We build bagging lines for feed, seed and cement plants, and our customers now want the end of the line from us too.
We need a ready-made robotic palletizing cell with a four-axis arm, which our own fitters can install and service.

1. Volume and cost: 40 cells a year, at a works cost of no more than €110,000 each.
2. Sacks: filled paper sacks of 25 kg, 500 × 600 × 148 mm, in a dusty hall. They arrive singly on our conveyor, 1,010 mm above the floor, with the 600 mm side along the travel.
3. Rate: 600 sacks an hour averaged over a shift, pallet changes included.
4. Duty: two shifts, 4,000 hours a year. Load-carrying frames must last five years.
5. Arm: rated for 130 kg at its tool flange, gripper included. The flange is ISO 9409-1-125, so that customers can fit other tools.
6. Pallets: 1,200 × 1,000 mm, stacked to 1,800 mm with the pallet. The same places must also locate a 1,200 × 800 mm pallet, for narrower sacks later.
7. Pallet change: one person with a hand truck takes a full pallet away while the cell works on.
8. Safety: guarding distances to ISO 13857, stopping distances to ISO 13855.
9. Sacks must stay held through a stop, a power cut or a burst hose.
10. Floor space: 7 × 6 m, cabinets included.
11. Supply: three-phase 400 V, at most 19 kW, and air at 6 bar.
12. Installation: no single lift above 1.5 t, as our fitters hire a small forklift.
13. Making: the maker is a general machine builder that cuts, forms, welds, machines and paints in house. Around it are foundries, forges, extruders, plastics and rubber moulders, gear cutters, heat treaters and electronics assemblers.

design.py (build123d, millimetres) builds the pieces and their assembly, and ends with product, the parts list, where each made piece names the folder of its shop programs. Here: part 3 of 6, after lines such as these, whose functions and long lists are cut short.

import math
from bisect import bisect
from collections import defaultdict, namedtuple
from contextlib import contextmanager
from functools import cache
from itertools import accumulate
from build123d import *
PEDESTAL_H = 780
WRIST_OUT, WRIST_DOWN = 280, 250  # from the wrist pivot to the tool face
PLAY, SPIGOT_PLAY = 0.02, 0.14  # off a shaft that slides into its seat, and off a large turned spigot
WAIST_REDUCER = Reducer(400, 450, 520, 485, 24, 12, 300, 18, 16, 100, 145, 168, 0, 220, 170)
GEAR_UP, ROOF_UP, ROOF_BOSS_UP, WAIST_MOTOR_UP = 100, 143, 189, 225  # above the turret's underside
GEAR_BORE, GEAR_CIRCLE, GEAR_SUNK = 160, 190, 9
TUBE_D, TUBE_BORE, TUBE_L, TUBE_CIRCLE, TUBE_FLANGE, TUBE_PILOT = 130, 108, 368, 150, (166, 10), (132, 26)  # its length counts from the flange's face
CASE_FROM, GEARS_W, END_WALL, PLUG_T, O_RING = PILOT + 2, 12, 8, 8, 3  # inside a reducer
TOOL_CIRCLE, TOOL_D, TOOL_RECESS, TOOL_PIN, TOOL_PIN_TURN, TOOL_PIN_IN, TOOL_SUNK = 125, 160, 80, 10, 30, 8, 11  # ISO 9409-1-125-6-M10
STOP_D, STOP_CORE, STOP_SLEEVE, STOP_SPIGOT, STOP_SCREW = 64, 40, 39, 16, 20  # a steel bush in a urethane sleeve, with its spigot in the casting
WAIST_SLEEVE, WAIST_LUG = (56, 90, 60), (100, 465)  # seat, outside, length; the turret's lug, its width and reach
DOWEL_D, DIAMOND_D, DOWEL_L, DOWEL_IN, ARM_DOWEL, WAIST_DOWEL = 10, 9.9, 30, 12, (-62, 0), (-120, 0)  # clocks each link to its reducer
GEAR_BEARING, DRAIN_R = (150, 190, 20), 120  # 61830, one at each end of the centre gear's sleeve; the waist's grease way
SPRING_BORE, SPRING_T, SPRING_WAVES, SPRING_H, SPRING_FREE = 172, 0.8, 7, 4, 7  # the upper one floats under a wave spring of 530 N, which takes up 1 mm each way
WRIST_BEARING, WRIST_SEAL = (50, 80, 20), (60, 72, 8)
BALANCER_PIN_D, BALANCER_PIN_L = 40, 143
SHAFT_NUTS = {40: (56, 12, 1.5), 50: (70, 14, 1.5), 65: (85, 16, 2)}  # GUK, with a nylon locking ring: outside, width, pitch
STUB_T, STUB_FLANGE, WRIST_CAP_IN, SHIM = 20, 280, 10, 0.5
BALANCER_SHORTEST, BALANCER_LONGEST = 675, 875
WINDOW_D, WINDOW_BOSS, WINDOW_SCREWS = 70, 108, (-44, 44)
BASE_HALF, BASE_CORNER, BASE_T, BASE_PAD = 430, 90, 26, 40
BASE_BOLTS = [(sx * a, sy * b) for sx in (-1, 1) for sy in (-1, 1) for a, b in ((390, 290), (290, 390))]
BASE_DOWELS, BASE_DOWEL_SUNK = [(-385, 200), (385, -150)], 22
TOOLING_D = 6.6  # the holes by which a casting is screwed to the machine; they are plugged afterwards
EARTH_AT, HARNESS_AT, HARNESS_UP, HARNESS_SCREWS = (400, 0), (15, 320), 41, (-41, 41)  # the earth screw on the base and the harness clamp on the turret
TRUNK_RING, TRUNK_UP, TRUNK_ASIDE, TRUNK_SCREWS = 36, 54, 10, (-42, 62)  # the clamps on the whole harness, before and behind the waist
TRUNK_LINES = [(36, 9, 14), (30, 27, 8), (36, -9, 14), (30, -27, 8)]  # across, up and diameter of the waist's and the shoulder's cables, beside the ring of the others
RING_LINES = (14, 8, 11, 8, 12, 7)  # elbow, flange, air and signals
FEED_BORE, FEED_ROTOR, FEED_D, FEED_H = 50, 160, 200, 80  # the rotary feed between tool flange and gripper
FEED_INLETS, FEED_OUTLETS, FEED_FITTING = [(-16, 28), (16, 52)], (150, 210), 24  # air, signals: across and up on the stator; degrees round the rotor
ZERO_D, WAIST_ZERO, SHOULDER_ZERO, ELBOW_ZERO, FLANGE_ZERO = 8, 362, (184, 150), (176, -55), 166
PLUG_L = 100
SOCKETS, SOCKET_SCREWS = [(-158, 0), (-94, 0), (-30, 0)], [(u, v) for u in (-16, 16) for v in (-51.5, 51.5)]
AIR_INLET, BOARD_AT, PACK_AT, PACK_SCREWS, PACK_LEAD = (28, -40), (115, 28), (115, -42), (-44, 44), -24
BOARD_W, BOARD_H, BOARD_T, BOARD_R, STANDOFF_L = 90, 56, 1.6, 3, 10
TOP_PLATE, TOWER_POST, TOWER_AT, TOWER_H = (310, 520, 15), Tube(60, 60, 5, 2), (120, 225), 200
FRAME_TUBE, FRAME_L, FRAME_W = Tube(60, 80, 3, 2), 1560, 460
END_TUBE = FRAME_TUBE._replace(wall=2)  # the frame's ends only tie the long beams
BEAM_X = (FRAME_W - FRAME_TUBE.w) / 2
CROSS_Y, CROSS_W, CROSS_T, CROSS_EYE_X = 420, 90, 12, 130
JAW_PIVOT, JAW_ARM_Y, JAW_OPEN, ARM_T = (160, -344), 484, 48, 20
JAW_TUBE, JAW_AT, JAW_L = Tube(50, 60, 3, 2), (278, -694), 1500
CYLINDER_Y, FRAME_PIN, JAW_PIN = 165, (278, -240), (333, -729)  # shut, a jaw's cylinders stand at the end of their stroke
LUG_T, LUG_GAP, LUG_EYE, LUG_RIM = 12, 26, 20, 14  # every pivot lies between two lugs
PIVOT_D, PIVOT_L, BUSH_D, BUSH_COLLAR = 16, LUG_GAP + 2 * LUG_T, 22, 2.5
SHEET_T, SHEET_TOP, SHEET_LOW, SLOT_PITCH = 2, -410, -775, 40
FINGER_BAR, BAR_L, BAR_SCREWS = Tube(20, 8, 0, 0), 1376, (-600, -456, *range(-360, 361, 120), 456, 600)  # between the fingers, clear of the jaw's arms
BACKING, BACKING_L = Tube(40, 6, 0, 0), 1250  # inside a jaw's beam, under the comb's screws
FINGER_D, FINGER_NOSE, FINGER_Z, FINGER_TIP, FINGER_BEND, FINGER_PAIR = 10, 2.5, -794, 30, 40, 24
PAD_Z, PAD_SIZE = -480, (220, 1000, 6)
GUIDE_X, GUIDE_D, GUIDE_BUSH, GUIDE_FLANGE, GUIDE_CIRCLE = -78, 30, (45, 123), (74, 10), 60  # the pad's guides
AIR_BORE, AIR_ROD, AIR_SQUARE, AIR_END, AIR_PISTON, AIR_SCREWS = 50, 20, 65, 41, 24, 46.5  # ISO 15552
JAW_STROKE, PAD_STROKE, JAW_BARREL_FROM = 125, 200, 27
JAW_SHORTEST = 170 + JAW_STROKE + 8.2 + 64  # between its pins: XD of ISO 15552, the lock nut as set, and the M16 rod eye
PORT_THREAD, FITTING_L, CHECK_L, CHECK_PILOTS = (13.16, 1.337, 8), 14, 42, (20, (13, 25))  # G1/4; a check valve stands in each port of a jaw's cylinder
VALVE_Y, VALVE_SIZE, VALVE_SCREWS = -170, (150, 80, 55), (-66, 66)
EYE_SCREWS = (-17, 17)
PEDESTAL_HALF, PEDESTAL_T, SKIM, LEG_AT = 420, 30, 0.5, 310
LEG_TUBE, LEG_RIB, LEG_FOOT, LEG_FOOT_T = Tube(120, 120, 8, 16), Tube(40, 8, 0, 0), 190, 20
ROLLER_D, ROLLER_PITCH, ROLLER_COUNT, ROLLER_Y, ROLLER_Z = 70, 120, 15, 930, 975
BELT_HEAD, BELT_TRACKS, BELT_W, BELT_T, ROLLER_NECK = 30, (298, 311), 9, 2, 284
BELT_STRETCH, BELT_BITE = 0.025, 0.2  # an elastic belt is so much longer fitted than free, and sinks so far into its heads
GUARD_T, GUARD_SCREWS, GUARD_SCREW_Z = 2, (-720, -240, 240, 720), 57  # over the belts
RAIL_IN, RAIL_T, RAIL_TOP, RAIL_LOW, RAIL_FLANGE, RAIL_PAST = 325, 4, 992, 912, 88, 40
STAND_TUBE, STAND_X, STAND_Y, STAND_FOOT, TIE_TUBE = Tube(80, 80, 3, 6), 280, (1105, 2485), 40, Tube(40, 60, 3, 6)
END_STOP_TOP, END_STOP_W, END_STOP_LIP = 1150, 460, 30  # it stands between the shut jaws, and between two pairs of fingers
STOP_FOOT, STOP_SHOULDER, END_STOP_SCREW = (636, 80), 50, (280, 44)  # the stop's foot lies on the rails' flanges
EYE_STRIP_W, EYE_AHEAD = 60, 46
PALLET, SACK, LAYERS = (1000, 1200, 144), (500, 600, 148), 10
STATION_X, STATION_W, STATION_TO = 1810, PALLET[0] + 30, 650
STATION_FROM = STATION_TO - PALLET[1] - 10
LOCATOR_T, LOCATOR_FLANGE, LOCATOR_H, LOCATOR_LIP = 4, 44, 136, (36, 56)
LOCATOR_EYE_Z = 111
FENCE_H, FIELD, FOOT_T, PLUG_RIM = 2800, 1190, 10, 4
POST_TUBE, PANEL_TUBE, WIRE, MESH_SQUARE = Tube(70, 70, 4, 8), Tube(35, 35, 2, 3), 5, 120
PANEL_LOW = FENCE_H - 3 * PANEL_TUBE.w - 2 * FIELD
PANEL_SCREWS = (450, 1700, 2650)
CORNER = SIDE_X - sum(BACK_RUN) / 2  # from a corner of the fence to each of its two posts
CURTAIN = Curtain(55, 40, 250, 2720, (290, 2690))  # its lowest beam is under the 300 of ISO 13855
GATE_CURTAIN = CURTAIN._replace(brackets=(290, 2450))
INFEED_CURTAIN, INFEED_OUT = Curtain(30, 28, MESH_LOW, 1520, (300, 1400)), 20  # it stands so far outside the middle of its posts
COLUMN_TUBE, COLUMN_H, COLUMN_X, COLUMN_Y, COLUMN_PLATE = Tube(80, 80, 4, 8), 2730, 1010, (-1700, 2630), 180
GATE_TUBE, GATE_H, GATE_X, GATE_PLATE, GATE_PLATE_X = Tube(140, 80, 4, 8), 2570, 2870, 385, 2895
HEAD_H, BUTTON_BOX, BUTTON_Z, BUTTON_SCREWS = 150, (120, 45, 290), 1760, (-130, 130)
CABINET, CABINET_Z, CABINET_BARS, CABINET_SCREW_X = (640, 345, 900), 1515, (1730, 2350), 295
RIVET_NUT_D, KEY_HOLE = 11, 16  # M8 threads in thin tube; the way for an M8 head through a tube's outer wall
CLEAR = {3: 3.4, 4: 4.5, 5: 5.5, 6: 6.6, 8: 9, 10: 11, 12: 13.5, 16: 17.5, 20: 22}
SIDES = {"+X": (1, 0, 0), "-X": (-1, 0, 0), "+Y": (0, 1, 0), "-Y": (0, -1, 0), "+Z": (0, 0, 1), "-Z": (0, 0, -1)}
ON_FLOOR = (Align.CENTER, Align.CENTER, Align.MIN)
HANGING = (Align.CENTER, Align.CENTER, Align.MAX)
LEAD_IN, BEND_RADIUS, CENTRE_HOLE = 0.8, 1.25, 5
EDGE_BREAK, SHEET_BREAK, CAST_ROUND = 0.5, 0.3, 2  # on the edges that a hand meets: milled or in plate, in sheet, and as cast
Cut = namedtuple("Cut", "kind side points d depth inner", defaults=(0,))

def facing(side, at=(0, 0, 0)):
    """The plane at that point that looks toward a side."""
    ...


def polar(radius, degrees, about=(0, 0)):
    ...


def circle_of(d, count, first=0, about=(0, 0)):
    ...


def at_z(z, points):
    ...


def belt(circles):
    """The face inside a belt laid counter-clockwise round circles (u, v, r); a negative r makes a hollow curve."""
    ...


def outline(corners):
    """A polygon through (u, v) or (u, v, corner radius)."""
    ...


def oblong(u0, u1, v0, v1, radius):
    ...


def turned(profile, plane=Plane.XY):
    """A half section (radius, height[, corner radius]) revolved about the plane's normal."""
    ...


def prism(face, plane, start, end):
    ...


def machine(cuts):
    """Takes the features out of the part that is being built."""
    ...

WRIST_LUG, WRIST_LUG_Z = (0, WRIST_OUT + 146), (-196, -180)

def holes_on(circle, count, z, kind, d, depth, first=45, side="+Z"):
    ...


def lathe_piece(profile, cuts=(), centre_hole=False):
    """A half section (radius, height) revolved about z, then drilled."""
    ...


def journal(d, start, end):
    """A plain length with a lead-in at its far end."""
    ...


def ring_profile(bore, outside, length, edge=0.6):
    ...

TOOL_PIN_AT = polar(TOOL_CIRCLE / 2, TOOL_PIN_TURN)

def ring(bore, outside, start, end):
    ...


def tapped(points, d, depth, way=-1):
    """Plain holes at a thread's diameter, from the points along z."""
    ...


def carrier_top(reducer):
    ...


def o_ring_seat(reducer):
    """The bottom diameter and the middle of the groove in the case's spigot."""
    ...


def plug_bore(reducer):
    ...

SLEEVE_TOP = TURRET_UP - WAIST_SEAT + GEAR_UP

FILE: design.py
def make_input_sleeve():  # drawn without teeth
    r, spigot, bore, journal_r = WAIST_REDUCER.hub / 2, (GEAR_BORE - PLAY) / 2, TUBE_D / 2 + 4, GEAR_BEARING[0] / 2
    low, high, width = carrier_top(WAIST_REDUCER), SLEEVE_TOP + ROOF_UP - GEAR_UP, GEAR_BEARING[2]
    with BuildPart() as sleeve:
        add(turned([(bore, low - width), (journal_r - PLAY, low - width), (journal_r - PLAY, low + PLAY), (spigot, low + PLAY), (spigot, low + 2), (r, low + 2), (r, SLEEVE_TOP),
                    (spigot, SLEEVE_TOP), (spigot, high), *journal(GEAR_BEARING[0] + PLAY, high, high + width), (bore, high + width)]))
        add(tapped(at_z(SLEEVE_TOP, circle_of(GEAR_CIRCLE, 8)), 8, 20), mode=Mode.SUBTRACT)
    return sleeve.part


def ball_track(play):
    """The half section of the upper gear bearing's balls, from one face to the other."""
    bore, outside, width = GEAR_BEARING
    land, crown = (bore + outside) / 4 + 4 - play, (bore + outside) / 4 + 6.5 - play
    return [(land, width / 2 - 4 + play), (crown, width / 2 - 2 + play), (crown, width / 2 + 2 - play), (land, width / 2 + 4 - play)]


def make_gear_bearing_inner():  # with its balls
    r, width, track = GEAR_BEARING[0] / 2, GEAR_BEARING[2], ball_track(PLAY)
    return lathe_piece([(r, 0), (r + 6, 0), (r + 6, track[0][1]), *track, (r + 6, track[-1][1]), (r + 6, width), (r, width)])


def make_gear_bearing_outer():
    r, width, track = GEAR_BEARING[1] / 2, GEAR_BEARING[2], ball_track(0)
    return lathe_piece([(r, 0), (r, width), (track[0][0], width), *reversed(track), (track[0][0], 0)])


def make_wave_spring():  # as fitted, drawn 0.3 into the ring that it presses on
    turns = range(2, 359, 4)
    high = [(SPRING_H + 0.3 - SPRING_T) * (1 - math.cos(math.radians(SPRING_WAVES * a))) / 2 - 0.3 for a in turns]
    rims = [Edge.make_spline([Vector(*polar(d / 2, a), z) for a, z in zip(turns, high)]) for d in (SPRING_BORE, GEAR_BEARING[1] - 1)]
    with BuildPart() as spring:
        add(Solid.extrude(Face.make_surface_from_curves(*rims), (0, 0, SPRING_T)))
    return spring.part


def make_input_bearing():
    bore, outside, width = GEAR_BEARING
    with BuildPart() as bearing:
        add(ring(bore, outside, 0, width))
        add([ring(bore + 12, outside - 12, z, z + 2) for z in (0, width - 2)], mode=Mode.SUBTRACT)
    return bearing.part


def make_o_ring(reducer):
    with BuildPart() as seal:
        Torus((o_ring_seat(reducer)[0] + O_RING) / 2, O_RING / 2)
    return seal.part


def make_lip_seal(size):
    r, big, width = size[0] / 2, size[1] / 2, size[2]
    return lathe_piece([(r + 1.5, 0), (big, 0), (big, width), (big - 1.5, width), (big - 1.5, 2), (r + 3, 2), (r + 3, width - 1), (r, width - 2), (r, width - 3)])


def make_end_plug(reducer):
    r = plug_bore(reducer) / 2
    return lathe_piece([(0, 0), (r, 0), (r, PLUG_T), (r - 2, PLUG_T), (r - 2, 2), (0, 2)])


def taper_radii(size):
    """Bore, inner rib, the outer race's narrow and wide ends, outside."""
    r, section_h = size[0] / 2, (size[1] - size[0]) / 2
    return [r + section_h * share for share in (0, 0.4, 0.58, 0.82, 1)]


def make_taper_cone(size, rows):  # the inner ring with its rollers
    bore, rib, narrow, wide, _ = taper_radii(size)
    width, row = size[2], size[2] / rows
    roller = [(rib, 0), (rib, row / 10), (wide - (wide - narrow) / 10 - PLAY, row / 10)]
    far = [(r, width - z) for r, z in reversed(roller)] if rows == 2 else [(rib, width - 2), (rib, width)]
    middle = (narrow - PLAY, row) if rows == 2 else (narrow + (wide - narrow) * 2 / width - PLAY, width - 2)
    return lathe_piece([(bore, 0), *roller, middle, *far, (bore, width)])


def make_taper_cup(size, rows):
    _, _, narrow, wide, outside = taper_radii(size)
    return lathe_piece([(wide, 0), (outside, 0), (outside, size[2]), *[(wide, size[2])] * (rows == 2), (narrow, size[2] / rows)])

def make_shaft_nut(d):
    outside, width, _ = SHAFT_NUTS[d]
    with BuildPart() as nut:
        add(turned([(d / 2, 0), (outside / 2 - 4, 0), (outside / 2, 2.5), (outside / 2, width - 4), (outside / 2 - 3, width - 4), (outside / 2 - 3, width, 1.5), (d / 2, width)]))
        with PolarLocations(outside / 2, 4):
            Box(5, 6, width, align=ON_FLOOR, mode=Mode.SUBTRACT)
    return nut.part


def balancer_eye(z):
    return facing("+X", (0, 0, z)) * lathe_piece(ring_profile(BALANCER_PIN_D + 0.03, 84, 61.6, 1.5)).moved(Pos(Z=-30.8))


BALANCER_PISTON = 280  # from the rod's eye to the front of its piston


def make_balancer_barrel():
    front, back = BALANCER_LONGEST - BALANCER_PISTON, BALANCER_SHORTEST - BALANCER_PISTON - 30
    with BuildPart() as barrel:
        add(turned([(0, 28), (29, 28), (29, 275), (52, 290), (58, 296), (58, 556), (54, 560), (54, 570), (58, 574), (58, 606), (52, 612), (40, 612), (40, 626),
                    (25.03, 626), (25.03, front), (48, front), (48, back), (40, back), (40, 310), (0, 310)]))
        add(balancer_eye(0))
    return barrel.part


def make_balancer_rod():
    with BuildPart() as rod:
        add(turned([(0, -BALANCER_PISTON - 30), (47.97, -BALANCER_PISTON - 30), (47.97, -BALANCER_PISTON), (25, -BALANCER_PISTON), (25, -28), (0, -28)]))
        add(balancer_eye(0))
    return rod.part


def make_stop_sleeve():  # its bore is 3% under the bush
    return lathe_piece(ring_profile(STOP_CORE - 1, STOP_D, STOP_SLEEVE))


def make_wrist_shim():
    return lathe_piece(ring_profile(63, WRIST_BEARING[1] - 0.1, SHIM, 0.05))


def make_waist_stop_pad():  # its bore is 3% under the pin
    return lathe_piece(ring_profile(WAIST_SLEEVE[0] - 1.5, *WAIST_SLEEVE[1:], 1.5))


def make_hole_plug():
    return lathe_piece([(0, -7), (TOOLING_D / 2 - 0.4, -7), (TOOLING_D / 2 + 0.15, -6), (TOOLING_D / 2 + 0.15, -0.5), (0, -0.5)])


def make_tube_liner():
    r = TUBE_BORE / 2
    return lathe_piece([(r - 4, -20), (r, -20), (r, 0), (TUBE_D / 2, 0), (TUBE_D / 2, 8, 3), (r - 4, 8, 6)])


def make_grease_nipple():
    with BuildPart() as nipple:
        add(turned([(0.8, -5.5), (3, -5.5), (3, 3), (2.2, 5), (3.2, 7.5), (2, 10), (0.8, 10)]))
        with BuildSketch():
            RegularPolygon(4.5, 6, major_radius=False)
            Circle(0.8, mode=Mode.SUBTRACT)
        extrude(amount=3)
    return nipple.part


def make_grommet():  # it grips the harness; its two halves and their rubber insert are drawn as one
    r, flange = WINDOW_D / 2 - 0.2, WINDOW_BOSS / 2 - 2
    return lathe_piece([(26, -12), (r - 1, -12), (r, -11), (r, 0), (flange, 0), (flange, 6, 2), (26, 6, 2)], [Cut("spot", "+Z", [(0, v, 6) for v in WINDOW_SCREWS], CLEAR[6], 6)])


def make_socket():
    with BuildPart() as socket:
        with BuildSketch():
            RectangleRounded(45, 116, 5)
            with Locations(SOCKET_SCREWS):
                Circle(CLEAR[4] / 2, mode=Mode.SUBTRACT)
        extrude(amount=5)
        with BuildSketch(Plane.XY.offset(5)):
            RectangleRounded(40, 92, 6)
            RectangleRounded(34, 84, 3, mode=Mode.SUBTRACT)
        extrude(amount=24)
        Box(33, 82, 20, align=HANGING)
    return socket.part


def make_harness_plug():
    with BuildPart() as plug:
        with Locations((0, 0, 5)):
            Box(33, 82, 24, align=ON_FLOOR)
        with BuildSketch(Plane.XY.offset(29)):
            RectangleRounded(40, 92, 6)
        extrude(amount=50)
        add(ring(0, 36, 79, PLUG_L))  # its gland
    return plug.part


def make_harness_clamp():  # its two halves and their rubber insert are drawn as one
    with BuildPart() as clamp:
        with BuildSketch():
            RectangleRounded(98, 30, 4)
            with Locations([(x, 0) for x in HARNESS_SCREWS]):
                Circle(CLEAR[6] / 2, mode=Mode.SUBTRACT)
        extrude(amount=8)
        with BuildSketch(Plane.XZ):
            add(belt([(0, HARNESS_UP, 33), (-28, 4, 0), (28, 4, 0)]))
            with Locations((0, HARNESS_UP)):
                Circle(26, mode=Mode.SUBTRACT)
        extrude(amount=12, both=True)
    return clamp.part


def trunk_places():
    """Across, up and diameter of each of the harness's ten lines."""
    return [*TRUNK_LINES, *((u, v, d) for (u, v), d in zip(circle_of(TRUNK_RING, 6), RING_LINES))]


def make_trunk_clamp():  # its two halves and their rubber insert are drawn as one
    with BuildPart() as clamp:
        with BuildSketch():
            add(oblong(TRUNK_SCREWS[0] - 9, TRUNK_SCREWS[1] + 9, -15, 15, 4))
            with Locations([(x, 0) for x in TRUNK_SCREWS]):
                Circle(CLEAR[6] / 2, mode=Mode.SUBTRACT)
        extrude(amount=8)
        with BuildSketch(Plane.XZ):
            add(Pos(X=TRUNK_ASIDE) * belt([(0, TRUNK_UP, 44), (-40, 4, 0), (40, 4, 0)]))
            for u, v, d in trunk_places():
                with Locations((u, TRUNK_UP - v)):
                    Circle(d / 2, mode=Mode.SUBTRACT)
        extrude(amount=12, both=True)
    return clamp.part


def make_earth_lug():
    with BuildPart() as lug:
        add([ring(8.4, 16, 0, 2), facing("+X", (0, 0, 7)) * ring(0, 9, 8, 30)])
        with Locations((8.3, 0, 0)):
            Box(2, 6, 7, align=ON_FLOOR)
    return lug.part


def make_air_inlet():
    with BuildPart() as inlet:
        with BuildSketch():
            RegularPolygon(11, 6, major_radius=False)
        extrude(amount=6)
        Cylinder(8, 44)
        Cylinder(4, 44, mode=Mode.SUBTRACT)
    return inlet.part


def make_inlet_nut():
    with BuildPart() as nut:
        with BuildSketch():
            RegularPolygon(12, 6, major_radius=False)
            Circle(8, mode=Mode.SUBTRACT)
        extrude(amount=8)
    return nut.part


def make_battery_pack():  # a closed box outside the plate, so that its cells are changed with the arm shut and live
    with BuildPart() as pack:
        with BuildSketch():
            RectangleRounded(100, 30, 4)
            with Locations([(u, 0) for u in PACK_SCREWS]):
                Circle(CLEAR[4] / 2, mode=Mode.SUBTRACT)
        extrude(amount=6)
        Box(72, 30, 28, align=ON_FLOOR)
        with Locations((0, 0, 28)):
            Box(70, 28, 3, align=ON_FLOOR)  # its lid
    return pack.part


def make_standoff():
    return lathe_piece([(1.5, 0), (2.1, 0), (2.1, STANDOFF_L), (1.5, STANDOFF_L)])


def make_dowel(d, length):
    return lathe_piece([(0, 0), (0.4 * d, 0), (d / 2, d / 10), (d / 2, length - d / 10), (0.4 * d, length), (0, length)])


def make_diamond_pin(length):  # relieved toward the spigot beside it, which may lie 0.2 nearer or further; it only clocks the joint
    land, waist, tip = 0.7, 0.4 * DOWEL_D, 0.55 * DOWEL_D
    with BuildPart() as pin:
        add(make_dowel(DOWEL_D + PLAY, length))  # pressed to the bottom of a blind hole
        with BuildSketch(Plane.XY.offset(length - DOWEL_IN)):
            Circle(DOWEL_D)
            diamond = outline([(waist, 0), (land, tip), (-land, tip), (-waist, 0), (-land, -tip), (land, -tip)])
            add(diamond & Circle(DIAMOND_D / 2, mode=Mode.PRIVATE), mode=Mode.SUBTRACT)
        extrude(amount=DOWEL_IN, mode=Mode.SUBTRACT)
    return pin.part


HEADS = {3: 5.5, 4: 7, 6: 10, 8: 13, 10: 16, 12: 18, 16: 24, 20: 30}  # ISO 4762
KEYS = {3: 2.5, 4: 3, 6: 5, 8: 6, 10: 8, 12: 10, 16: 14, 20: 17}


def socket_screw(d, length, head, key, shoulder=()):
    """A shank under a head (radius, height), with a hexagon socket."""
    top, tip = head[-1][1], min(0.6, 0.12 * d)
    with BuildPart() as screw:
        add(turned([(0, -length), (d / 2 - tip, -length), (d / 2, tip - length), *(shoulder or [(d / 2, 0)]), *head, (0, top)]))
        with BuildSketch(Plane.XY.offset(top)):
            RegularPolygon(key / 2, 6, major_radius=False)
        extrude(amount=-0.55 * top, mode=Mode.SUBTRACT)
    return screw.part


def make_screw(d, length):
    r = HEADS[d] / 2
    return socket_screw(d, length, [(r, 0), (r, 0.9 * d), (r - 0.09 * d, d)], KEYS[d])


def make_nut():
    with BuildPart() as nut:
        with BuildSketch():
            RegularPolygon(6.5, 6, major_radius=False)
            Circle(4, mode=Mode.SUBTRACT)
        extrude(amount=6.8)
    return nut.part


def make_rivet_nut():  # as set, with its bulge behind the tube's wall
    r, wall = RIVET_NUT_D / 2, POST_TUBE.wall
    return lathe_piece([(4, 0), (r, 0), (r, -wall), (r + 1.5, -wall), (r + 1.5, -wall - 1.5), (r, -wall - 2.5), (r, -17), (4, -17)])


def make_button_screw(d, length):
    return socket_screw(d, length, [(0.875 * d, 0), (0.875 * d, 0.08 * d), (0.79 * d, 0.22 * d), (0.38 * d, 0.55 * d)], 0.6 * d)


# ---------------------------------------------------------------- tubes, bars and plates
def tube(size, length, cuts=(), start=0):
    """A sawn length of tube along z; without a wall, a flat bar."""
    with BuildPart() as piece:
        with BuildSketch(Plane.XY.offset(start)):
            if size.wall:
                RectangleRounded(size.w, size.h, size.r)
                offset(amount=-size.wall, kind=Kind.INTERSECTION, mode=Mode.SUBTRACT)
            else:
                Rectangle(size.w, size.h)
        extrude(amount=length)
        machine(cuts)
    return piece.part


def plate(face, thickness, cuts=()):
    with BuildPart() as piece:
        add(prism(face, Plane.XY, 0, thickness))
        machine(cuts)
    return piece.part


def anchored_plate(width, length, thickness, holes, d, corner=4):
    """A floor plate with the holes for its anchors."""
    with BuildPart() as piece:
        with BuildSketch():
            RectangleRounded(width, length, corner)
            with Locations(holes):
                Circle(d / 2, mode=Mode.SUBTRACT)
        extrude(amount=thickness)
    return piece.part


def corners(u, v):
    return [(u, v), (-u, v), (-u, -v), (u, -v)]


def folded(path, thickness):
    """The section of a sheet that is bent along a path through its middle, with inner radii of one and a quarter thicknesses."""
    ways, sides = [(Vector(b) - Vector(a)).normalized() for a, b in zip(path, path[1:])], []
    for side in (1, -1):
        sides.append([])
        for point, before, after in zip(path, [ways[0], *ways], [*ways, ways[-1]]):
            edge = Vector(point) + (before + after).cross(Vector(0, 0, -side)) * (thickness / 2 / (1 + before.dot(after)))
            turn = round(before.cross(after).Z * side, 6)
            sides[-1].append((edge.X, edge.Y, *[(BEND_RADIUS + (turn < 0)) * thickness] * bool(turn)))
    return outline(sides[0] + sides[1][::-1])


def deburred(blank, thickness, amount=SHEET_BREAK):
    """A cut piece, flat or folded, with the edges of its outline and openings broken on both sides."""
    with BuildPart() as piece:
        add(blank)
        normals = defaultdict(list)
        for face in piece.faces():
            for edge in face.edges():
                normals[edge].append(face.normal_at(edge @ 0.5))
        square = [edge for edge, pair in normals.items() if abs(pair[0].dot(pair[-1])) < 0.1 and abs(edge.length - thickness) > 0.01]
        chamfer([edge for edge in square if not edge.is_closed or edge.radius > CLEAR[20]], amount)
    return piece.part


def eye_holes(side, at, thickness, lens="drill"):
    """The lens hole and the two threads of a photo-eye."""
    return [Cut(lens, side, [at], 16, thickness + 1), Cut("tap", side, [tuple(facing(side, at).from_local_coords((0, v))) for v in EYE_SCREWS], 4, thickness + 2)]


def through_tube(size, side, points):
    """Holes for M8 screws that clamp a tube's far wall alone: their heads pass the near one."""
    return [Cut("drill", side, points, CLEAR[8], size.h + 1), Cut("drill", side, points, KEY_HOLE, size.wall + 2)]


def make_tube_plug(size):
    with BuildPart() as plug:
        with BuildSketch():
            RectangleRounded(size.w, size.h, size.r)
        extrude(amount=PLUG_RIM)
        with BuildSketch():
            RectangleRounded(size.w - 2 * size.wall, size.h - 2 * size.wall, size.r - size.wall)
            offset(amount=-2.5, mode=Mode.SUBTRACT)
        extrude(amount=-20)
    return plug.part


def make_photo_eye():
    with BuildPart() as eye:
        with BuildSketch():
            RectangleRounded(26, 44, 4)
            with Locations([(0, v) for v in EYE_SCREWS]):
                Circle(CLEAR[4] / 2, mode=Mode.SUBTRACT)
        extrude(amount=20)
        Cylinder(7, 3, align=HANGING)
    return eye.part


# ---------------------------------------------------------------- gripper
FEED_PORTS = [polar(TOOL_CIRCLE / 2, a) for a in FEED_OUTLETS]
TOP_PLATE_HOLES = [holes_on(TOOL_CIRCLE, 6, TOP_PLATE[2], "drill", CLEAR[10], TOP_PLATE[2] + 1, 0),
                   Cut("dowel", "+Z", [(*TOOL_PIN_AT, TOP_PLATE[2])], TOOL_PIN, TOOL_PIN_IN), Cut("ream", "+Z", [(0, 0, TOP_PLATE[2])], 25, TOP_PLATE[2] + 2),
                   Cut("tap", "+Z", [(x, VALVE_Y, TOP_PLATE[2]) for x in VALVE_SCREWS], 6, TOP_PLATE[2] + 2),
                   Cut("drill", "+Z", at_z(TOP_PLATE[2], FEED_PORTS), 18, TOP_PLATE[2] + 1), Cut("ream", "+Z", [(0, FLANGE_ZERO, TOP_PLATE[2])], ZERO_D, TOP_PLATE[2] + 2)]
CENTRING_BOSS = [(0, 1 - TOP_PLATE[2]), (11.8, 1 - TOP_PLATE[2]), (12.52, 3 - TOP_PLATE[2]), (12.52, 0), ((TOOL_RECESS - PLAY) / 2, 0), ((TOOL_RECESS - PLAY) / 2, 5), (TOOL_RECESS / 2 - 1, 6), (0, 6)]
CROSS_L = FRAME_W - 2 * FRAME_TUBE.w
CROSS_HOLES = [Cut("drill", "+Z", at_z(CROSS_T, corners(AIR_SCREWS / 2, AIR_SCREWS / 2)), CLEAR[8], CROSS_T + 1), *eye_holes("+Z", (CROSS_EYE_X, 0, CROSS_T), CROSS_T),
               Cut("tap", "+Z", at_z(CROSS_T, circle_of(GUIDE_CIRCLE, 4, 45, (GUIDE_X, 0))), 6, CROSS_T + 2)]
LUG_HOLE = [Cut("ream", "+Z", [(0, 0, LUG_T)], PIVOT_D, LUG_T + 2)]
ARM_HOLE = [Cut("ream", "+Z", [(0, 0, ARM_T)], BUSH_D, ARM_T + 2)]
FINGERS = [ROLLER_PITCH * (k - 5.5) + way * FINGER_PAIR / 2 for k in range(12) for way in (-1, 1)]
FINGER_TOP = JAW_AT[1] - JAW_TUBE.h / 2 - 1
JAW_BEAM_HOLES = through_tube(JAW_TUBE, "-Y", [(0, -JAW_TUBE.h / 2, z) for z in BAR_SCREWS])
FINGER_BAR_HOLES = [Cut(kind, "+Y", [(0, FINGER_BAR.h / 2, z) for z in row], d, FINGER_BAR.h + 3) for kind, row, d in (("drill", FINGERS, FINGER_D + 0.2), ("tap", BAR_SCREWS, 8))]
BACKING_HOLES = [Cut("drill", "+Y", [(0, BACKING.h / 2, z) for z in BAR_SCREWS], CLEAR[8], BACKING.h + 1)]
JAW_CYLINDER_L = math.dist(FRAME_PIN, JAW_PIN)


def top_plate_blank():
    return plate(oblong(-TOP_PLATE[0] / 2, TOP_PLATE[0] / 2, -TOP_PLATE[1] / 2, TOP_PLATE[1] / 2, 8), TOP_PLATE[2], TOP_PLATE_HOLES)


def make_top_plate():
    return deburred(top_plate_blank(), TOP_PLATE[2])


def make_centring_boss():
    return lathe_piece(CENTRING_BOSS)


def make_tower_post():
    return tube(TOWER_POST, TOWER_H - TOP_PLATE[2])


def make_cross_beam():
    return tube(FRAME_TUBE, CROSS_L, start=-CROSS_L / 2)


def mitred_beam(size, length):
    half, w = length / 2, size.w
    with BuildPart() as beam:
        add(tube(size, length + 4, start=-half - 2))
        add(prism(outline([(-w, 1.5 * w - half), (w, -half - w / 2), (w, half + w / 2), (-w, half - 1.5 * w)]), Plane.XZ, -w, w), mode=Mode.INTERSECT)
    return beam.part


def make_long_beam():
    return mitred_beam(FRAME_TUBE, FRAME_L)


def make_end_beam():
    return mitred_beam(END_TUBE, FRAME_W)


def cross_plate_blank():
    with BuildPart() as cross:
        with BuildSketch():
            Rectangle(CROSS_L, CROSS_W)
            Circle(20.5, mode=Mode.SUBTRACT)
            with Locations((GUIDE_X, 0)):
                Circle(GUIDE_BUSH[0] / 2 + 0.25, mode=Mode.SUBTRACT)
        extrude(amount=CROSS_T)
        machine(CROSS_HOLES)
    return cross.part


def make_cross_plate():
    return deburred(cross_plate_blank(), CROSS_T)


def make_jaw_lug():
    top, middle = -TOWER_H - FRAME_TUBE.h - JAW_PIVOT[1], BEAM_X - JAW_PIVOT[0]
    return plate(belt([(0, 0, 24), (middle + 22, top, 0), (middle - 24, top, 0)]), LUG_T, LUG_HOLE)


def make_cylinder_lug():  # it hooks over the frame's beam and reaches both of its outer corners
    wall, top = FRAME_W / 2 - FRAME_PIN[0], -TOWER_H - FRAME_PIN[1]
    far, low, neck = wall - FRAME_TUBE.w + 6, top - FRAME_TUBE.h + FRAME_TUBE.r, wall + LUG_RIM
    return plate(outline([(wall, low), (neck, low, 4), (neck, -LUG_EYE, 6), (LUG_EYE, -LUG_EYE, LUG_EYE - 1), (LUG_EYE, LUG_EYE - 4, LUG_EYE - 1), (neck, top + LUG_RIM, 12),
                          (far, top + LUG_RIM, 6), (far, top), (wall, top)]), LUG_T, LUG_HOLE)


def make_rod_lug():  # the same on a jaw's beam
    wall, top = JAW_AT[0] + JAW_TUBE.w / 2 - JAW_PIN[0], JAW_AT[1] + JAW_TUBE.h / 2 - JAW_PIN[1]
    far, low = wall - JAW_TUBE.w + 8, top - JAW_TUBE.h + JAW_TUBE.r
    return plate(outline([(wall, low), (-LUG_EYE, -LUG_EYE, 12), (LUG_EYE + 4, -LUG_EYE, LUG_EYE - 1), (wall + LUG_RIM + 4, top + LUG_RIM, 12),
                          (far, top + LUG_RIM, 6), (far, top), (wall, top)]), LUG_T, LUG_HOLE)


def make_jaw_arm():
    middle, low, half = JAW_AT[0] - JAW_PIVOT[0], JAW_AT[1] + JAW_TUBE.h / 2 - JAW_PIVOT[1], JAW_TUBE.w / 2
    return plate(belt([(0, 0, 26), (middle - half - 30, -120, -30), (middle - half, low, 0), (middle + half - 4, low, 0), (middle, -90, half)]), ARM_T, ARM_HOLE)


def make_jaw_beam():
    return tube(JAW_TUBE, JAW_L, JAW_BEAM_HOLES, -JAW_L / 2)


def jaw_sheet_blank():
    slots = [u for k in range(36) if abs(abs(u := SLOT_PITCH * (k - 17.5)) - JAW_ARM_Y) > 35]
    with BuildPart() as sheet:
        with BuildSketch():
            add(oblong(-JAW_L / 2, JAW_L / 2, SHEET_LOW, SHEET_TOP, 12))
            with Locations([(u, SHEET_TOP - 135) for u in slots]):
                SlotOverall(210, 18, rotation=90, mode=Mode.SUBTRACT)
            with Locations([(way * JAW_ARM_Y, SHEET_TOP) for way in (-1, 1)]):
                RectangleRounded(ARM_T + 10, 124, 4, mode=Mode.SUBTRACT)
        extrude(amount=SHEET_T)
    return sheet.part


def make_jaw_sheet():
    return deburred(jaw_sheet_blank(), SHEET_T)


def make_finger_bar():
    return tube(FINGER_BAR, BAR_L, FINGER_BAR_HOLES, -BAR_L / 2)


def make_backing_strip():  # it takes the comb's prying to the beam's side walls
    return tube(BACKING, BACKING_L, BACKING_HOLES, -BACKING_L / 2)


def make_finger():  # solid, with a blunt nose; a jig holds the whole row parallel for welding
    drop = FINGER_TOP - FINGER_Z
    with BuildPart() as finger:
        with BuildLine(Plane.XZ):
            FilletPolyline((0, 0), (0, -drop), (FINGER_TIP - JAW_AT[0], -drop), radius=FINGER_BEND)
        with BuildSketch():
            Circle(FINGER_D / 2)
        sweep()
        chamfer(finger.faces().filter_by(GeomType.PLANE).edges(), FINGER_NOSE)
    return finger.part


PAD_SCREWS = [(way * x, way * CROSS_Y) for way in (1, -1) for x in (0, GUIDE_X)]


def make_top_pad():
    with BuildPart() as pad:
        with BuildSketch():
            RectangleRounded(*PAD_SIZE[:2], 30)
            with Locations(PAD_SCREWS):
                Circle(CLEAR[10] / 2, mode=Mode.SUBTRACT)
            with GridLocations(100, 240, 2, 3):
                SlotOverall(200, 50, rotation=90, mode=Mode.SUBTRACT)
        extrude(amount=PAD_SIZE[2])
    return pad.part


def air_ports(start, stroke, out=0):
    """A cylinder's two ports, or the mouths of fittings that stand so far out of them."""
    return [(AIR_SQUARE / 2 + out, 0, z) for z in (start + AIR_END / 2, start + 1.5 * AIR_END + AIR_PISTON + stroke)]


def air_barrel(start, stroke, rod_way, fitting=0):
    """The body of a profile cylinder along z, with its nose and rod at the top (1) or the bottom (-1); its ports hold push-in fittings of that length, or are open threads."""
    length = 2 * AIR_END + AIR_PISTON + stroke
    nose = start + length * (rod_way > 0)
    with BuildPart() as barrel:
        for z, high, square in ((start, AIR_END, AIR_SQUARE), (start + AIR_END, length - 2 * AIR_END, AIR_SQUARE - 5), (start + length - AIR_END, AIR_END, AIR_SQUARE)):
            with BuildSketch(Plane.XY.offset(z)):
                RectangleRounded(square, square, 7)
            extrude(amount=high)
        add(ring(0, 40, nose, nose + 12 * rod_way))
        add([ring(0, AIR_BORE, start + AIR_END, start + length - AIR_END), ring(0, AIR_ROD + 0.06, nose - (AIR_END + 1) * rod_way, nose + 13 * rod_way)], mode=Mode.SUBTRACT)
        for port, z in zip(air_ports(start, stroke), (start + AIR_END + 1, start + length - AIR_END - 1)):
            face = facing("+X", port)
            if fitting:
                add(face * ring(0, 15, -2, fitting))
            else:
                add(face * ring(0, PORT_THREAD[0], -PORT_THREAD[2] - 2, 0), mode=Mode.SUBTRACT)
            add([face * ring(0, 6, -16, fitting), Pos(X=port[0] - 13) * ring(0, 5, port[2], z)], mode=Mode.SUBTRACT)
    return barrel.part


def make_check_valve():  # its body swivels on its stud; toward +x are its pilot's port and the branch to its partner's, toward -x the button that vents it by hand
    with BuildPart() as valve:
        with BuildSketch():
            RegularPolygon(8.5, 6, major_radius=False)
        extrude(amount=5)
        add([ring(0, PORT_THREAD[0], -PORT_THREAD[2], 0), ring(0, 22, 5, CHECK_L - 10), ring(0, 14, CHECK_L - 10, CHECK_L)])
        add([facing("+X", (0, 0, z)) * ring(0, 9, 0, CHECK_PILOTS[0]) for z in CHECK_PILOTS[1]])
        add(facing("-X", (0, 0, 19)) * ring(0, 8, 0, 16))
        add(ring(0, 6, -PORT_THREAD[2], CHECK_L), mode=Mode.SUBTRACT)
    return valve.part


def swivel_eye(z, way):
    """A cylinder's eye on y, with a shank along z."""
    with BuildPart() as eye:
        add([facing("+Y", (0, 0, z)) * ring(0, 36, 0.1 - LUG_GAP / 2, LUG_GAP / 2 - 0.1), ring(0, 23, z, z + way * JAW_BARREL_FROM)])
        add(facing("+Y", (0, 0, z)) * ring(0, PIVOT_D, -PIVOT_L, PIVOT_L), mode=Mode.SUBTRACT)
    return eye.part


def make_jaw_cylinder():
    with BuildPart() as cylinder:
        add([air_barrel(JAW_BARREL_FROM, JAW_STROKE, 1), swivel_eye(0, 1)])
    return cylinder.part


def make_jaw_piston():
    back = JAW_BARREL_FROM + AIR_END + JAW_CYLINDER_L - JAW_SHORTEST
    with BuildPart() as piston:
        add([ring(0, AIR_BORE - 0.06, back, back + AIR_PISTON), ring(0, AIR_ROD, back, JAW_CYLINDER_L - 20), swivel_eye(JAW_CYLINDER_L, -1)])
    return piston.part


def make_pad_cylinder():
    with BuildPart() as cylinder:
        add(air_barrel(0, PAD_STROKE, -1, FITTING_L))
        add(tapped(at_z(0, corners(AIR_SCREWS / 2, AIR_SCREWS / 2)), 8, 18, 1), mode=Mode.SUBTRACT)
    return cylinder.part


def make_pad_piston():
    end, piston_at = PAD_Z + TOWER_H, AIR_END + PAD_STROKE
    with BuildPart() as piston:
        add([ring(0, AIR_BORE - 0.06, piston_at, piston_at + AIR_PISTON), ring(0, AIR_ROD, end, piston_at), ring(0, 34, end, end + 45)])  # with its floating coupling
        add(tapped([(0, 0, end)], 10, 20, 1), mode=Mode.SUBTRACT)
    return piston.part


def make_guide_bush():
    with BuildPart() as bush:
        add([ring(GUIDE_D + 0.1, GUIDE_FLANGE[0], 0, GUIDE_FLANGE[1]), ring(GUIDE_D + 0.1, GUIDE_BUSH[0], GUIDE_FLANGE[1] - GUIDE_BUSH[1], 0)])
        add(tapped(at_z(0, circle_of(GUIDE_CIRCLE, 4, 45)), CLEAR[6], GUIDE_FLANGE[1], 1), mode=Mode.SUBTRACT)
    return bush.part


def make_guide_shaft():
    end, top, r = PAD_Z + TOWER_H, PAD_STROKE + GUIDE_FLANGE[1] + 5, GUIDE_D / 2
    return lathe_piece([(0, end + 20), (5, end + 20), (5, end), (r - 1, end), (r, end + 1), (r, top - 1), (r - 1, top), (0, top)])


FEED_STAY = (0, WRIST_LUG[1] - WRIST_OUT, WRIST_LUG_Z[0] + WRIST_DOWN + FEED_H)  # where its torque arm meets the wrist
FEED_COLLAR = 8


def make_feed_rotor():  # it repeats the ISO 9409-1-125 face, and the gripper's screws pass through it; its seals, rings and bearings are left out
    bore, r, spigot = FEED_BORE / 2, FEED_ROTOR / 2, (TOOL_RECESS - PLAY) / 2
    with BuildPart() as rotor:
        add(turned([(bore, 8), (TOOL_RECESS / 2, 8), (TOOL_RECESS / 2, 0.6), (TOOL_RECESS / 2 + 0.6, 0), (r + 5, 0), (r + 5, FEED_COLLAR), (r, FEED_COLLAR), (r, FEED_H - FEED_COLLAR),
                    (r + 5, FEED_H - FEED_COLLAR), (r + 5, FEED_H), (spigot, FEED_H), (spigot, FEED_H + 5), (spigot - 1, FEED_H + 6), (bore, FEED_H + 6)]))
        add(tapped(at_z(FEED_H, circle_of(TOOL_CIRCLE, 6)), CLEAR[10], FEED_H), mode=Mode.SUBTRACT)
        add([Pos(TOOL_PIN_AT) * ring(0, TOOL_PIN, *ends) for ends in ((0, 14), (FEED_H - TOOL_PIN_IN, FEED_H))], mode=Mode.SUBTRACT)
    return rotor.part


def make_feed_stator():  # with the harness's push-in coupling and keyed plug, and a rubber-mounted torque arm
    (_, stay, top), high = FEED_STAY, FEED_H - FEED_COLLAR - 0.05
    with BuildPart() as stator:
        add([turned(ring_profile(FEED_ROTOR + 0.1, FEED_D, high - FEED_COLLAR - 0.05, 1.5), Plane.XY.offset(FEED_COLLAR + 0.05)), Pos(Y=stay) * ring(0, 16, high - 16, top)])
        add(prism(oblong(-8, 8, FEED_D / 2 - 8, stay, 2), Plane.XY, high - 16, high - 4))
        add([facing("+X", (FEED_D / 2, *at)) * ring(0, 20, -8, FEED_FITTING) for at in FEED_INLETS])
        add(tapped([FEED_STAY], 6, 18), mode=Mode.SUBTRACT)
    return stator.part


def make_valve_block():
    length, width, high = VALVE_SIZE
    with BuildPart() as valve:
        with BuildSketch():
            RectangleRounded(length, width, 5)
            with Locations([(x, 0) for x in VALVE_SCREWS]):
                Circle(CLEAR[6] / 2, mode=Mode.SUBTRACT)
        extrude(amount=6)
        Box(length - 36, width, high - 22, align=ON_FLOOR)
        with GridLocations(36, 0, 3, 1):
            Box(30, width - 10, high, align=ON_FLOOR)
    return valve.part


def make_pivot_bush():
    r, length = BUSH_D / 2 + 0.025, BUSH_COLLAR + ARM_T
    return lathe_piece([(PIVOT_D / 2, 0), (14, 0), (14, BUSH_COLLAR), (r, BUSH_COLLAR), (r, length - 0.5), (r - 0.5, length), (PIVOT_D / 2, length)])


def make_shoulder_screw():
    r = PIVOT_D / 2 - PLAY
    return socket_screw(12, PIVOT_L + 18, [(12, 0), (12, 10), (11, 11)], 8, [(6, -PIVOT_L), (r, -PIVOT_L), (r, 0)])


def make_pivot_nut():  # it seats on its screw's shoulder
    with BuildPart() as nut:
        add(turned([(0, 0), (13, 0), (13, 1.8), (9, 3.5), (8.5, 14), (0, 14)]))
        with BuildSketch():
            RegularPolygon(9, 6, major_radius=False)
        extrude(amount=11)
        Cylinder(6, 14, align=ON_FLOOR, mode=Mode.SUBTRACT)
    return nut.part


# ---------------------------------------------------------------- pedestal, conveyor and stations
PEDESTAL_TOP_T = PEDESTAL_T - SKIM
LEG_L = PEDESTAL_H - PEDESTAL_TOP_T - LEG_FOOT_T
PEDESTAL_HOLES = [Cut("tap", "+Z", at_z(PEDESTAL_TOP_T, BASE_BOLTS), 20, PEDESTAL_T + 5), Cut("dowel", "+Z", at_z(PEDESTAL_TOP_T, BASE_DOWELS), 16, BASE_DOWEL_SUNK)]


def pedestal_top_blank():
    with BuildPart() as top:
        with BuildSketch():
            RectangleRounded(2 * PEDESTAL_HALF, 2 * PEDESTAL_HALF, BASE_CORNER - 10)
            Circle(200, mode=Mode.SUBTRACT)  # reaches the waist reducer's screws
        extrude(amount=PEDESTAL_TOP_T)
        machine(PEDESTAL_HOLES)
    return top.part


def make_pedestal_top():
    return deburred(pedestal_top_blank(), PEDESTAL_TOP_T, EDGE_BREAK)


def make_pedestal_leg():
    return tube(LEG_TUBE, LEG_L)


def make_leg_rib():
    return tube(LEG_RIB, LEG_L)


def make_leg_foot():
    return anchored_plate(LEG_FOOT, LEG_FOOT, LEG_FOOT_T, corners(LEG_FOOT / 2 - 24, LEG_FOOT / 2 - 24), 20)


# The rails' row of holes runs on by one, to the stop's face, so that both are alike.
RAIL_HOLES = [ROLLER_PITCH * (k - ROLLER_COUNT / 2) for k in range(ROLLER_COUNT + 1)]
ROLLERS, STOP_FACE = RAIL_HOLES[1:], ROLLER_Y - ROLLER_PITCH
CONVEYOR_Y, RAIL_HALF = STOP_FACE + RAIL_HOLES[-1], RAIL_HOLES[-1] + RAIL_PAST
RAIL_PATH = [(-RAIL_FLANGE, RAIL_T / 2), (RAIL_T / 2, RAIL_T / 2), (RAIL_T / 2, RAIL_TOP - RAIL_LOW)]
RAIL_THREADS = [Cut("tap", "+Y", [(x, RAIL_T, GUARD_SCREW_Z) for x in GUARD_SCREWS], 4, RAIL_T + 2)]
GUARD_OUT, GUARD_IN, GUARD_TOP = RAIL_T + GUARD_T / 2, ROLLER_NECK + 5 - RAIL_IN, RAIL_TOP - RAIL_LOW + (BEND_RADIUS + 0.5) * GUARD_T
GUARD_AT = -ROLLER_PITCH / 2  # its middle, along its rail
GUARD_PATH = [(GUARD_OUT, GUARD_SCREW_Z - 8), (GUARD_OUT, GUARD_TOP), (GUARD_IN, GUARD_TOP), (GUARD_IN, 12)]
STOP_HIGH = END_STOP_TOP - RAIL_LOW - RAIL_T

END_STOP_PATH = [(-END_STOP_LIP, STOP_HIGH - RAIL_T / 2), (-RAIL_T / 2, STOP_HIGH - RAIL_T / 2), (-RAIL_T / 2, RAIL_T / 2), (STOP_FOOT[1], RAIL_T / 2)]
END_STOP_HOLES, EYE_STRIP_HOLES = (eye_holes("-Z", (0, y, 0), RAIL_T) for y in (EYE_AHEAD, 0))
TAIL_EYE_Y = STOP_FACE + 2 * SACK[1] + ROLLER_PITCH / 2
LOCATOR_PATH = [(LOCATOR_FLANGE, LOCATOR_T / 2), (LOCATOR_T / 2, LOCATOR_T / 2), (LOCATOR_T / 2, LOCATOR_H), (LOCATOR_T / 2 + LOCATOR_LIP[0], LOCATOR_H + LOCATOR_LIP[1])]
LOCATOR_EYE = (0, LOCATOR_T, LOCATOR_EYE_Z)
LOCATOR_HOLES = eye_holes("+Y", LOCATOR_EYE, LOCATOR_T)
STATION_L = STATION_TO + LOCATOR_T - STATION_FROM


def conveyor_rail_blank():
    with BuildPart() as rail:
        add(prism(folded(RAIL_PATH, RAIL_T), Plane.YZ, -RAIL_HALF, RAIL_HALF))
        machine([Cut("drill", "+Y", [(x, RAIL_T, ROLLER_Z - RAIL_LOW) for x in RAIL_HOLES], CLEAR[8], RAIL_T + 1), *RAIL_THREADS,
                 Cut("drill", "+Z", [(way * (RAIL_HOLES[-1] - END_STOP_SCREW[1]), END_STOP_SCREW[0] - RAIL_IN, RAIL_T) for way in (-1, 1)], CLEAR[8], RAIL_T + 1)])
    return rail.part


def make_conveyor_rail():
    return deburred(conveyor_rail_blank(), RAIL_T)


def belt_guard_blank():
    half, axle = ROLLERS[-1] + GUARD_AT + RAIL_PAST, ROLLER_Z - RAIL_LOW
    with BuildPart() as guard:
        add(prism(folded(GUARD_PATH, GUARD_T), Plane.YZ, -half, half))
        for y, clear in ((GUARD_OUT, 9), (GUARD_IN, 12.5)):  # notches for the axles' screws and the rollers' necks
            with Locations([(x + GUARD_AT, y, axle + clear) for x in ROLLERS]):
                Box(2 * clear, 2 * GUARD_T, axle + clear, align=HANGING, mode=Mode.SUBTRACT)
        machine([Cut("drill", "+Y", [(x - GUARD_AT, RAIL_T + GUARD_T, GUARD_SCREW_Z) for x in GUARD_SCREWS], CLEAR[4], GUARD_T + 1)])
    return guard.part


def make_belt_guard():
    return deburred(belt_guard_blank(), GUARD_T)


def make_end_stop():
    side = [(STOP_FOOT[0] / 2, -1), (STOP_FOOT[0] / 2, STOP_SHOULDER / 2), (END_STOP_W / 2, STOP_SHOULDER), (END_STOP_W / 2, STOP_HIGH + 1)]
    with BuildPart() as stop:
        add(prism(folded(END_STOP_PATH, RAIL_T), Plane.YZ, -STOP_FOOT[0] / 2, STOP_FOOT[0] / 2))
        add(prism(outline([*side, *((-u, v) for u, v in reversed(side))]), Plane.XZ, -STOP_FOOT[1] - 1, END_STOP_LIP + 1), mode=Mode.INTERSECT)
        machine([Cut("drill", "+Z", [(way * END_STOP_SCREW[0], END_STOP_SCREW[1], RAIL_T) for way in (-1, 1)], CLEAR[8], RAIL_T + 1), *END_STOP_HOLES])
    return stop.part


def make_eye_strip():
    return plate(oblong(-END_STOP_SCREW[0], END_STOP_SCREW[0], -EYE_STRIP_W / 2, EYE_STRIP_W / 2, 4), RAIL_T, EYE_STRIP_HOLES)


def make_conveyor_leg():
    return tube(STAND_TUBE, RAIL_LOW - STAND_FOOT)


def make_conveyor_tie():
    return tube(TIE_TUBE, 2 * STAND_X - STAND_TUBE.w)


def make_levelling_foot():
    with BuildPart() as foot:
        add(Plane((0, 0, STAND_FOOT), z_dir=(0, 0, -1)) * make_tube_plug(STAND_TUBE))
        add(turned([(0, 0), (61.5, 0), (61.5, 10), (43, 10), (34, 26), (12, 28), (12, STAND_FOOT - 1), (0, STAND_FOOT - 1)]))
        with GridLocations(0, 104, 1, 2):  # for its floor anchors
            Cylinder(CLEAR[8] / 2, 10, align=ON_FLOOR, mode=Mode.SUBTRACT)
    return foot.part


def make_roller_tube():
    r, head, end, neck = ROLLER_D / 2, BELT_HEAD / 2, RAIL_IN - 4, ROLLER_NECK
    grooves = [p for z in BELT_TRACKS for p in ((head + 2, z - 5), (head, z - 5), (head, z + 5), (head + 2, z + 5))]
    return lathe_piece([(7.53, -end), (r, -end, 2), (r, neck, 2), (10, neck), (10, neck + 8), (head + 2, neck + 8), *grooves, (head + 2, end), (7.53, end), (7.53, neck - 20), (r - 1.5, neck - 20),
                        (r - 1.5, 20 - end), (7.53, 20 - end)])


def make_roller_axle(motor_d=20):
    """With a motor_d of more than a collar's, the fixed part of a motor roller."""
    inside = 20.1 - (RAIL_IN - 4)
    with BuildPart() as axle:
        add([ring(0, 15, -RAIL_IN, RAIL_IN), ring(0, motor_d, inside, inside + 5 * motor_d), ring(0, 20, ROLLER_NECK - 30, ROLLER_NECK - 20.1)])
        add([*tapped([(0, 0, RAIL_IN)], 8, 18), *tapped([(0, 0, -RAIL_IN)], 8, 18, 1)], mode=Mode.SUBTRACT)
    return axle.part


def make_roller_belt():
    with BuildPart() as loop:
        with BuildSketch():
            SlotCenterToCenter(ROLLER_PITCH, BELT_HEAD + 2 * BELT_T)
            SlotCenterToCenter(ROLLER_PITCH, BELT_HEAD - 2 * BELT_BITE, mode=Mode.SUBTRACT)
        extrude(amount=BELT_W / 2, both=True)
    return loop.part


def locator(length, cuts=()):
    """A wall of a pallet station; its flared lip runs on to meet the next wall's."""
    lip = Plane(origin=(0, *LOCATOR_PATH[2]), x_dir=(1, 0, 0), z_dir=(0, -LOCATOR_LIP[1], LOCATOR_LIP[0]))
    slope = math.hypot(*LOCATOR_LIP)
    ears = outline([(-length / 2, 12), (length / 2, 12), (length / 2 + 30, slope), (-length / 2 - 30, slope)])
    with BuildPart() as wall:
        add([prism(folded(LOCATOR_PATH, LOCATOR_T), Plane.YZ, -length / 2, length / 2), prism(ears, lip, -LOCATOR_T / 2, LOCATOR_T / 2)])
        machine([Cut("drill", "+Z", [(x * (length / 2 - 100), LOCATOR_FLANGE - 15, LOCATOR_T) for x in (-1, 0, 1)], CLEAR[10], LOCATOR_T + 1), *cuts])
    return wall.part


def make_locator_side():
    return deburred(locator(STATION_L), LOCATOR_T)


def make_locator_back():
    return deburred(locator(STATION_W, LOCATOR_HOLES), LOCATOR_T)


def make_pallet():
    (width, length, high), board, runner = PALLET, 22, 145
    with BuildPart() as pallet:
        with GridLocations((width - runner) / 2, 0, 3, 1):
            Box(runner, length, board, align=ON_FLOOR)
        with GridLocations((width - runner) / 2, (length - runner) / 2, 3, 3):
            Box(runner, runner, high - board, align=ON_FLOOR)
        with Locations((0, 0, high - board)):
            with GridLocations(0, (length - runner) / 2, 1, 3):
                Box(width, runner, board, align=HANGING)
            with GridLocations((width - 175) / 4, 0, 5, 1):
                Box(175, length, board, align=ON_FLOOR)
    return pallet.part


def make_sack_stack():
    with BuildPart() as stack:
        for plane, width, mode in ((Plane.XZ, SACK[0], Mode.ADD), (Plane.YZ, SACK[1], Mode.INTERSECT)):
            with BuildSketch(plane):
                with Locations((0, LAYERS * SACK[2] / 2)):
                    Rectangle(2 * width - 60, LAYERS * SACK[2] - 60)
                    with GridLocations(width, SACK[2], 2, LAYERS):
                        RectangleRounded(width, SACK[2], 45)
            extrude(amount=2 * SACK[1], both=True, mode=mode)
        with BuildSketch():  # the upright seams between the sacks
            Rectangle(2 * SACK[0] - 40, 2 * SACK[1] - 40)
            with GridLocations(*SACK[:2], 2, 2):
                RectangleRounded(*SACK[:2], 30)
        extrude(amount=LAYERS * SACK[2], mode=Mode.INTERSECT)
    return stack.part


# ---------------------------------------------------------------- fence, columns and cabinets
POST_HOLES = [Cut("drill", "-Y", [(way * PANEL_TUBE.w / 2, -POST_TUBE.h / 2, z - FOOT_T) for way in (-1, 1) for z in PANEL_SCREWS], RIVET_NUT_D, POST_TUBE.wall + 1)]
HALF_PANEL_LOW = PANEL_LOW + PANEL_TUBE.w + FIELD
STILE_HOLES, SHORT_STILE_HOLES = (through_tube(PANEL_TUBE, "-Y", [(0, -PANEL_TUBE.h / 2, z - low) for z in heights])
                                  for low, heights in ((PANEL_LOW, PANEL_SCREWS[::2]), (HALF_PANEL_LOW, PANEL_SCREWS[1:])))
FOOT_L, FOOT_W, FOOT_AHEAD, GUSSET = 270, 110, 80, (100, 110)


def curtain_holes(size, sides, curtain=CURTAIN, out=0):
    return [Cut("drill", side, [(SIDES[side][0] * size.w / 2, SIDES[side][1] * size.h / 2 - out, z - FOOT_T) for z in curtain.brackets], RIVET_NUT_D, size.wall + 1) for side in sides]


INFEED_POST_HOLES = [*POST_HOLES, *curtain_holes(POST_TUBE, ("+X", "-X"), INFEED_CURTAIN, INFEED_OUT)]
COLUMN_HOLES = curtain_holes(COLUMN_TUBE, ("+X", "+Y"))
GATE_HOLES = [*curtain_holes(GATE_TUBE, ("+X", "-X"), GATE_CURTAIN), Cut("drill", "-Y", [(0, -GATE_TUBE.h / 2, BUTTON_Z + z - FOOT_T) for z in BUTTON_SCREWS], RIVET_NUT_D, GATE_TUBE.wall + 1)]
CABINET_BAR_LOW = HALF_PANEL_LOW + PANEL_TUBE.w
CABINET_BAR_HOLES = [Cut("drill", "+Y", [(0, LEG_RIB.h / 2, z - CABINET_BAR_LOW) for z in CABINET_BARS], CLEAR[8], LEG_RIB.h + 1)]


def make_fence_post():
    return tube(POST_TUBE, FENCE_H - FOOT_T - PLUG_RIM, POST_HOLES)


def make_infeed_post():
    return tube(POST_TUBE, FENCE_H - FOOT_T - PLUG_RIM, INFEED_POST_HOLES)


def make_post_foot():
    return anchored_plate(FOOT_W, FOOT_L, FOOT_T, [(-32, 10), (32, 10), (0, FOOT_L / 2 - 40)], 14)


def corner_foot_blank():
    """An angle whose legs run along the two fences."""
    half, end = FOOT_W / 2, CORNER + FOOT_AHEAD + FOOT_L / 2
    with BuildPart() as foot:
        with BuildSketch():
            add(outline([(u, v, 4) for u, v in ((-half, -half), (end, -half), (end, half), (half, half), (half, end), (-half, end))]))
            with Locations((end - 40, 0), (0, end - 40), (-15, -15)):
                Circle(7, mode=Mode.SUBTRACT)
        extrude(amount=FOOT_T)
    return foot.part


def make_corner_foot():
    return deburred(corner_foot_blank(), FOOT_T)


def make_post_gusset():
    return plate(outline([(0, 0), (GUSSET[0], 0), (GUSSET[0], 12), (12, GUSSET[1]), (0, GUSSET[1])]), FOOT_T)


def make_panel_stile():
    return tube(PANEL_TUBE, FENCE_H - PANEL_LOW, STILE_HOLES)


def make_short_stile():
    return tube(PANEL_TUBE, FENCE_H - HALF_PANEL_LOW, SHORT_STILE_HOLES)


def make_panel_rail(width):
    return tube(PANEL_TUBE, width - 2 * PANEL_TUBE.w)
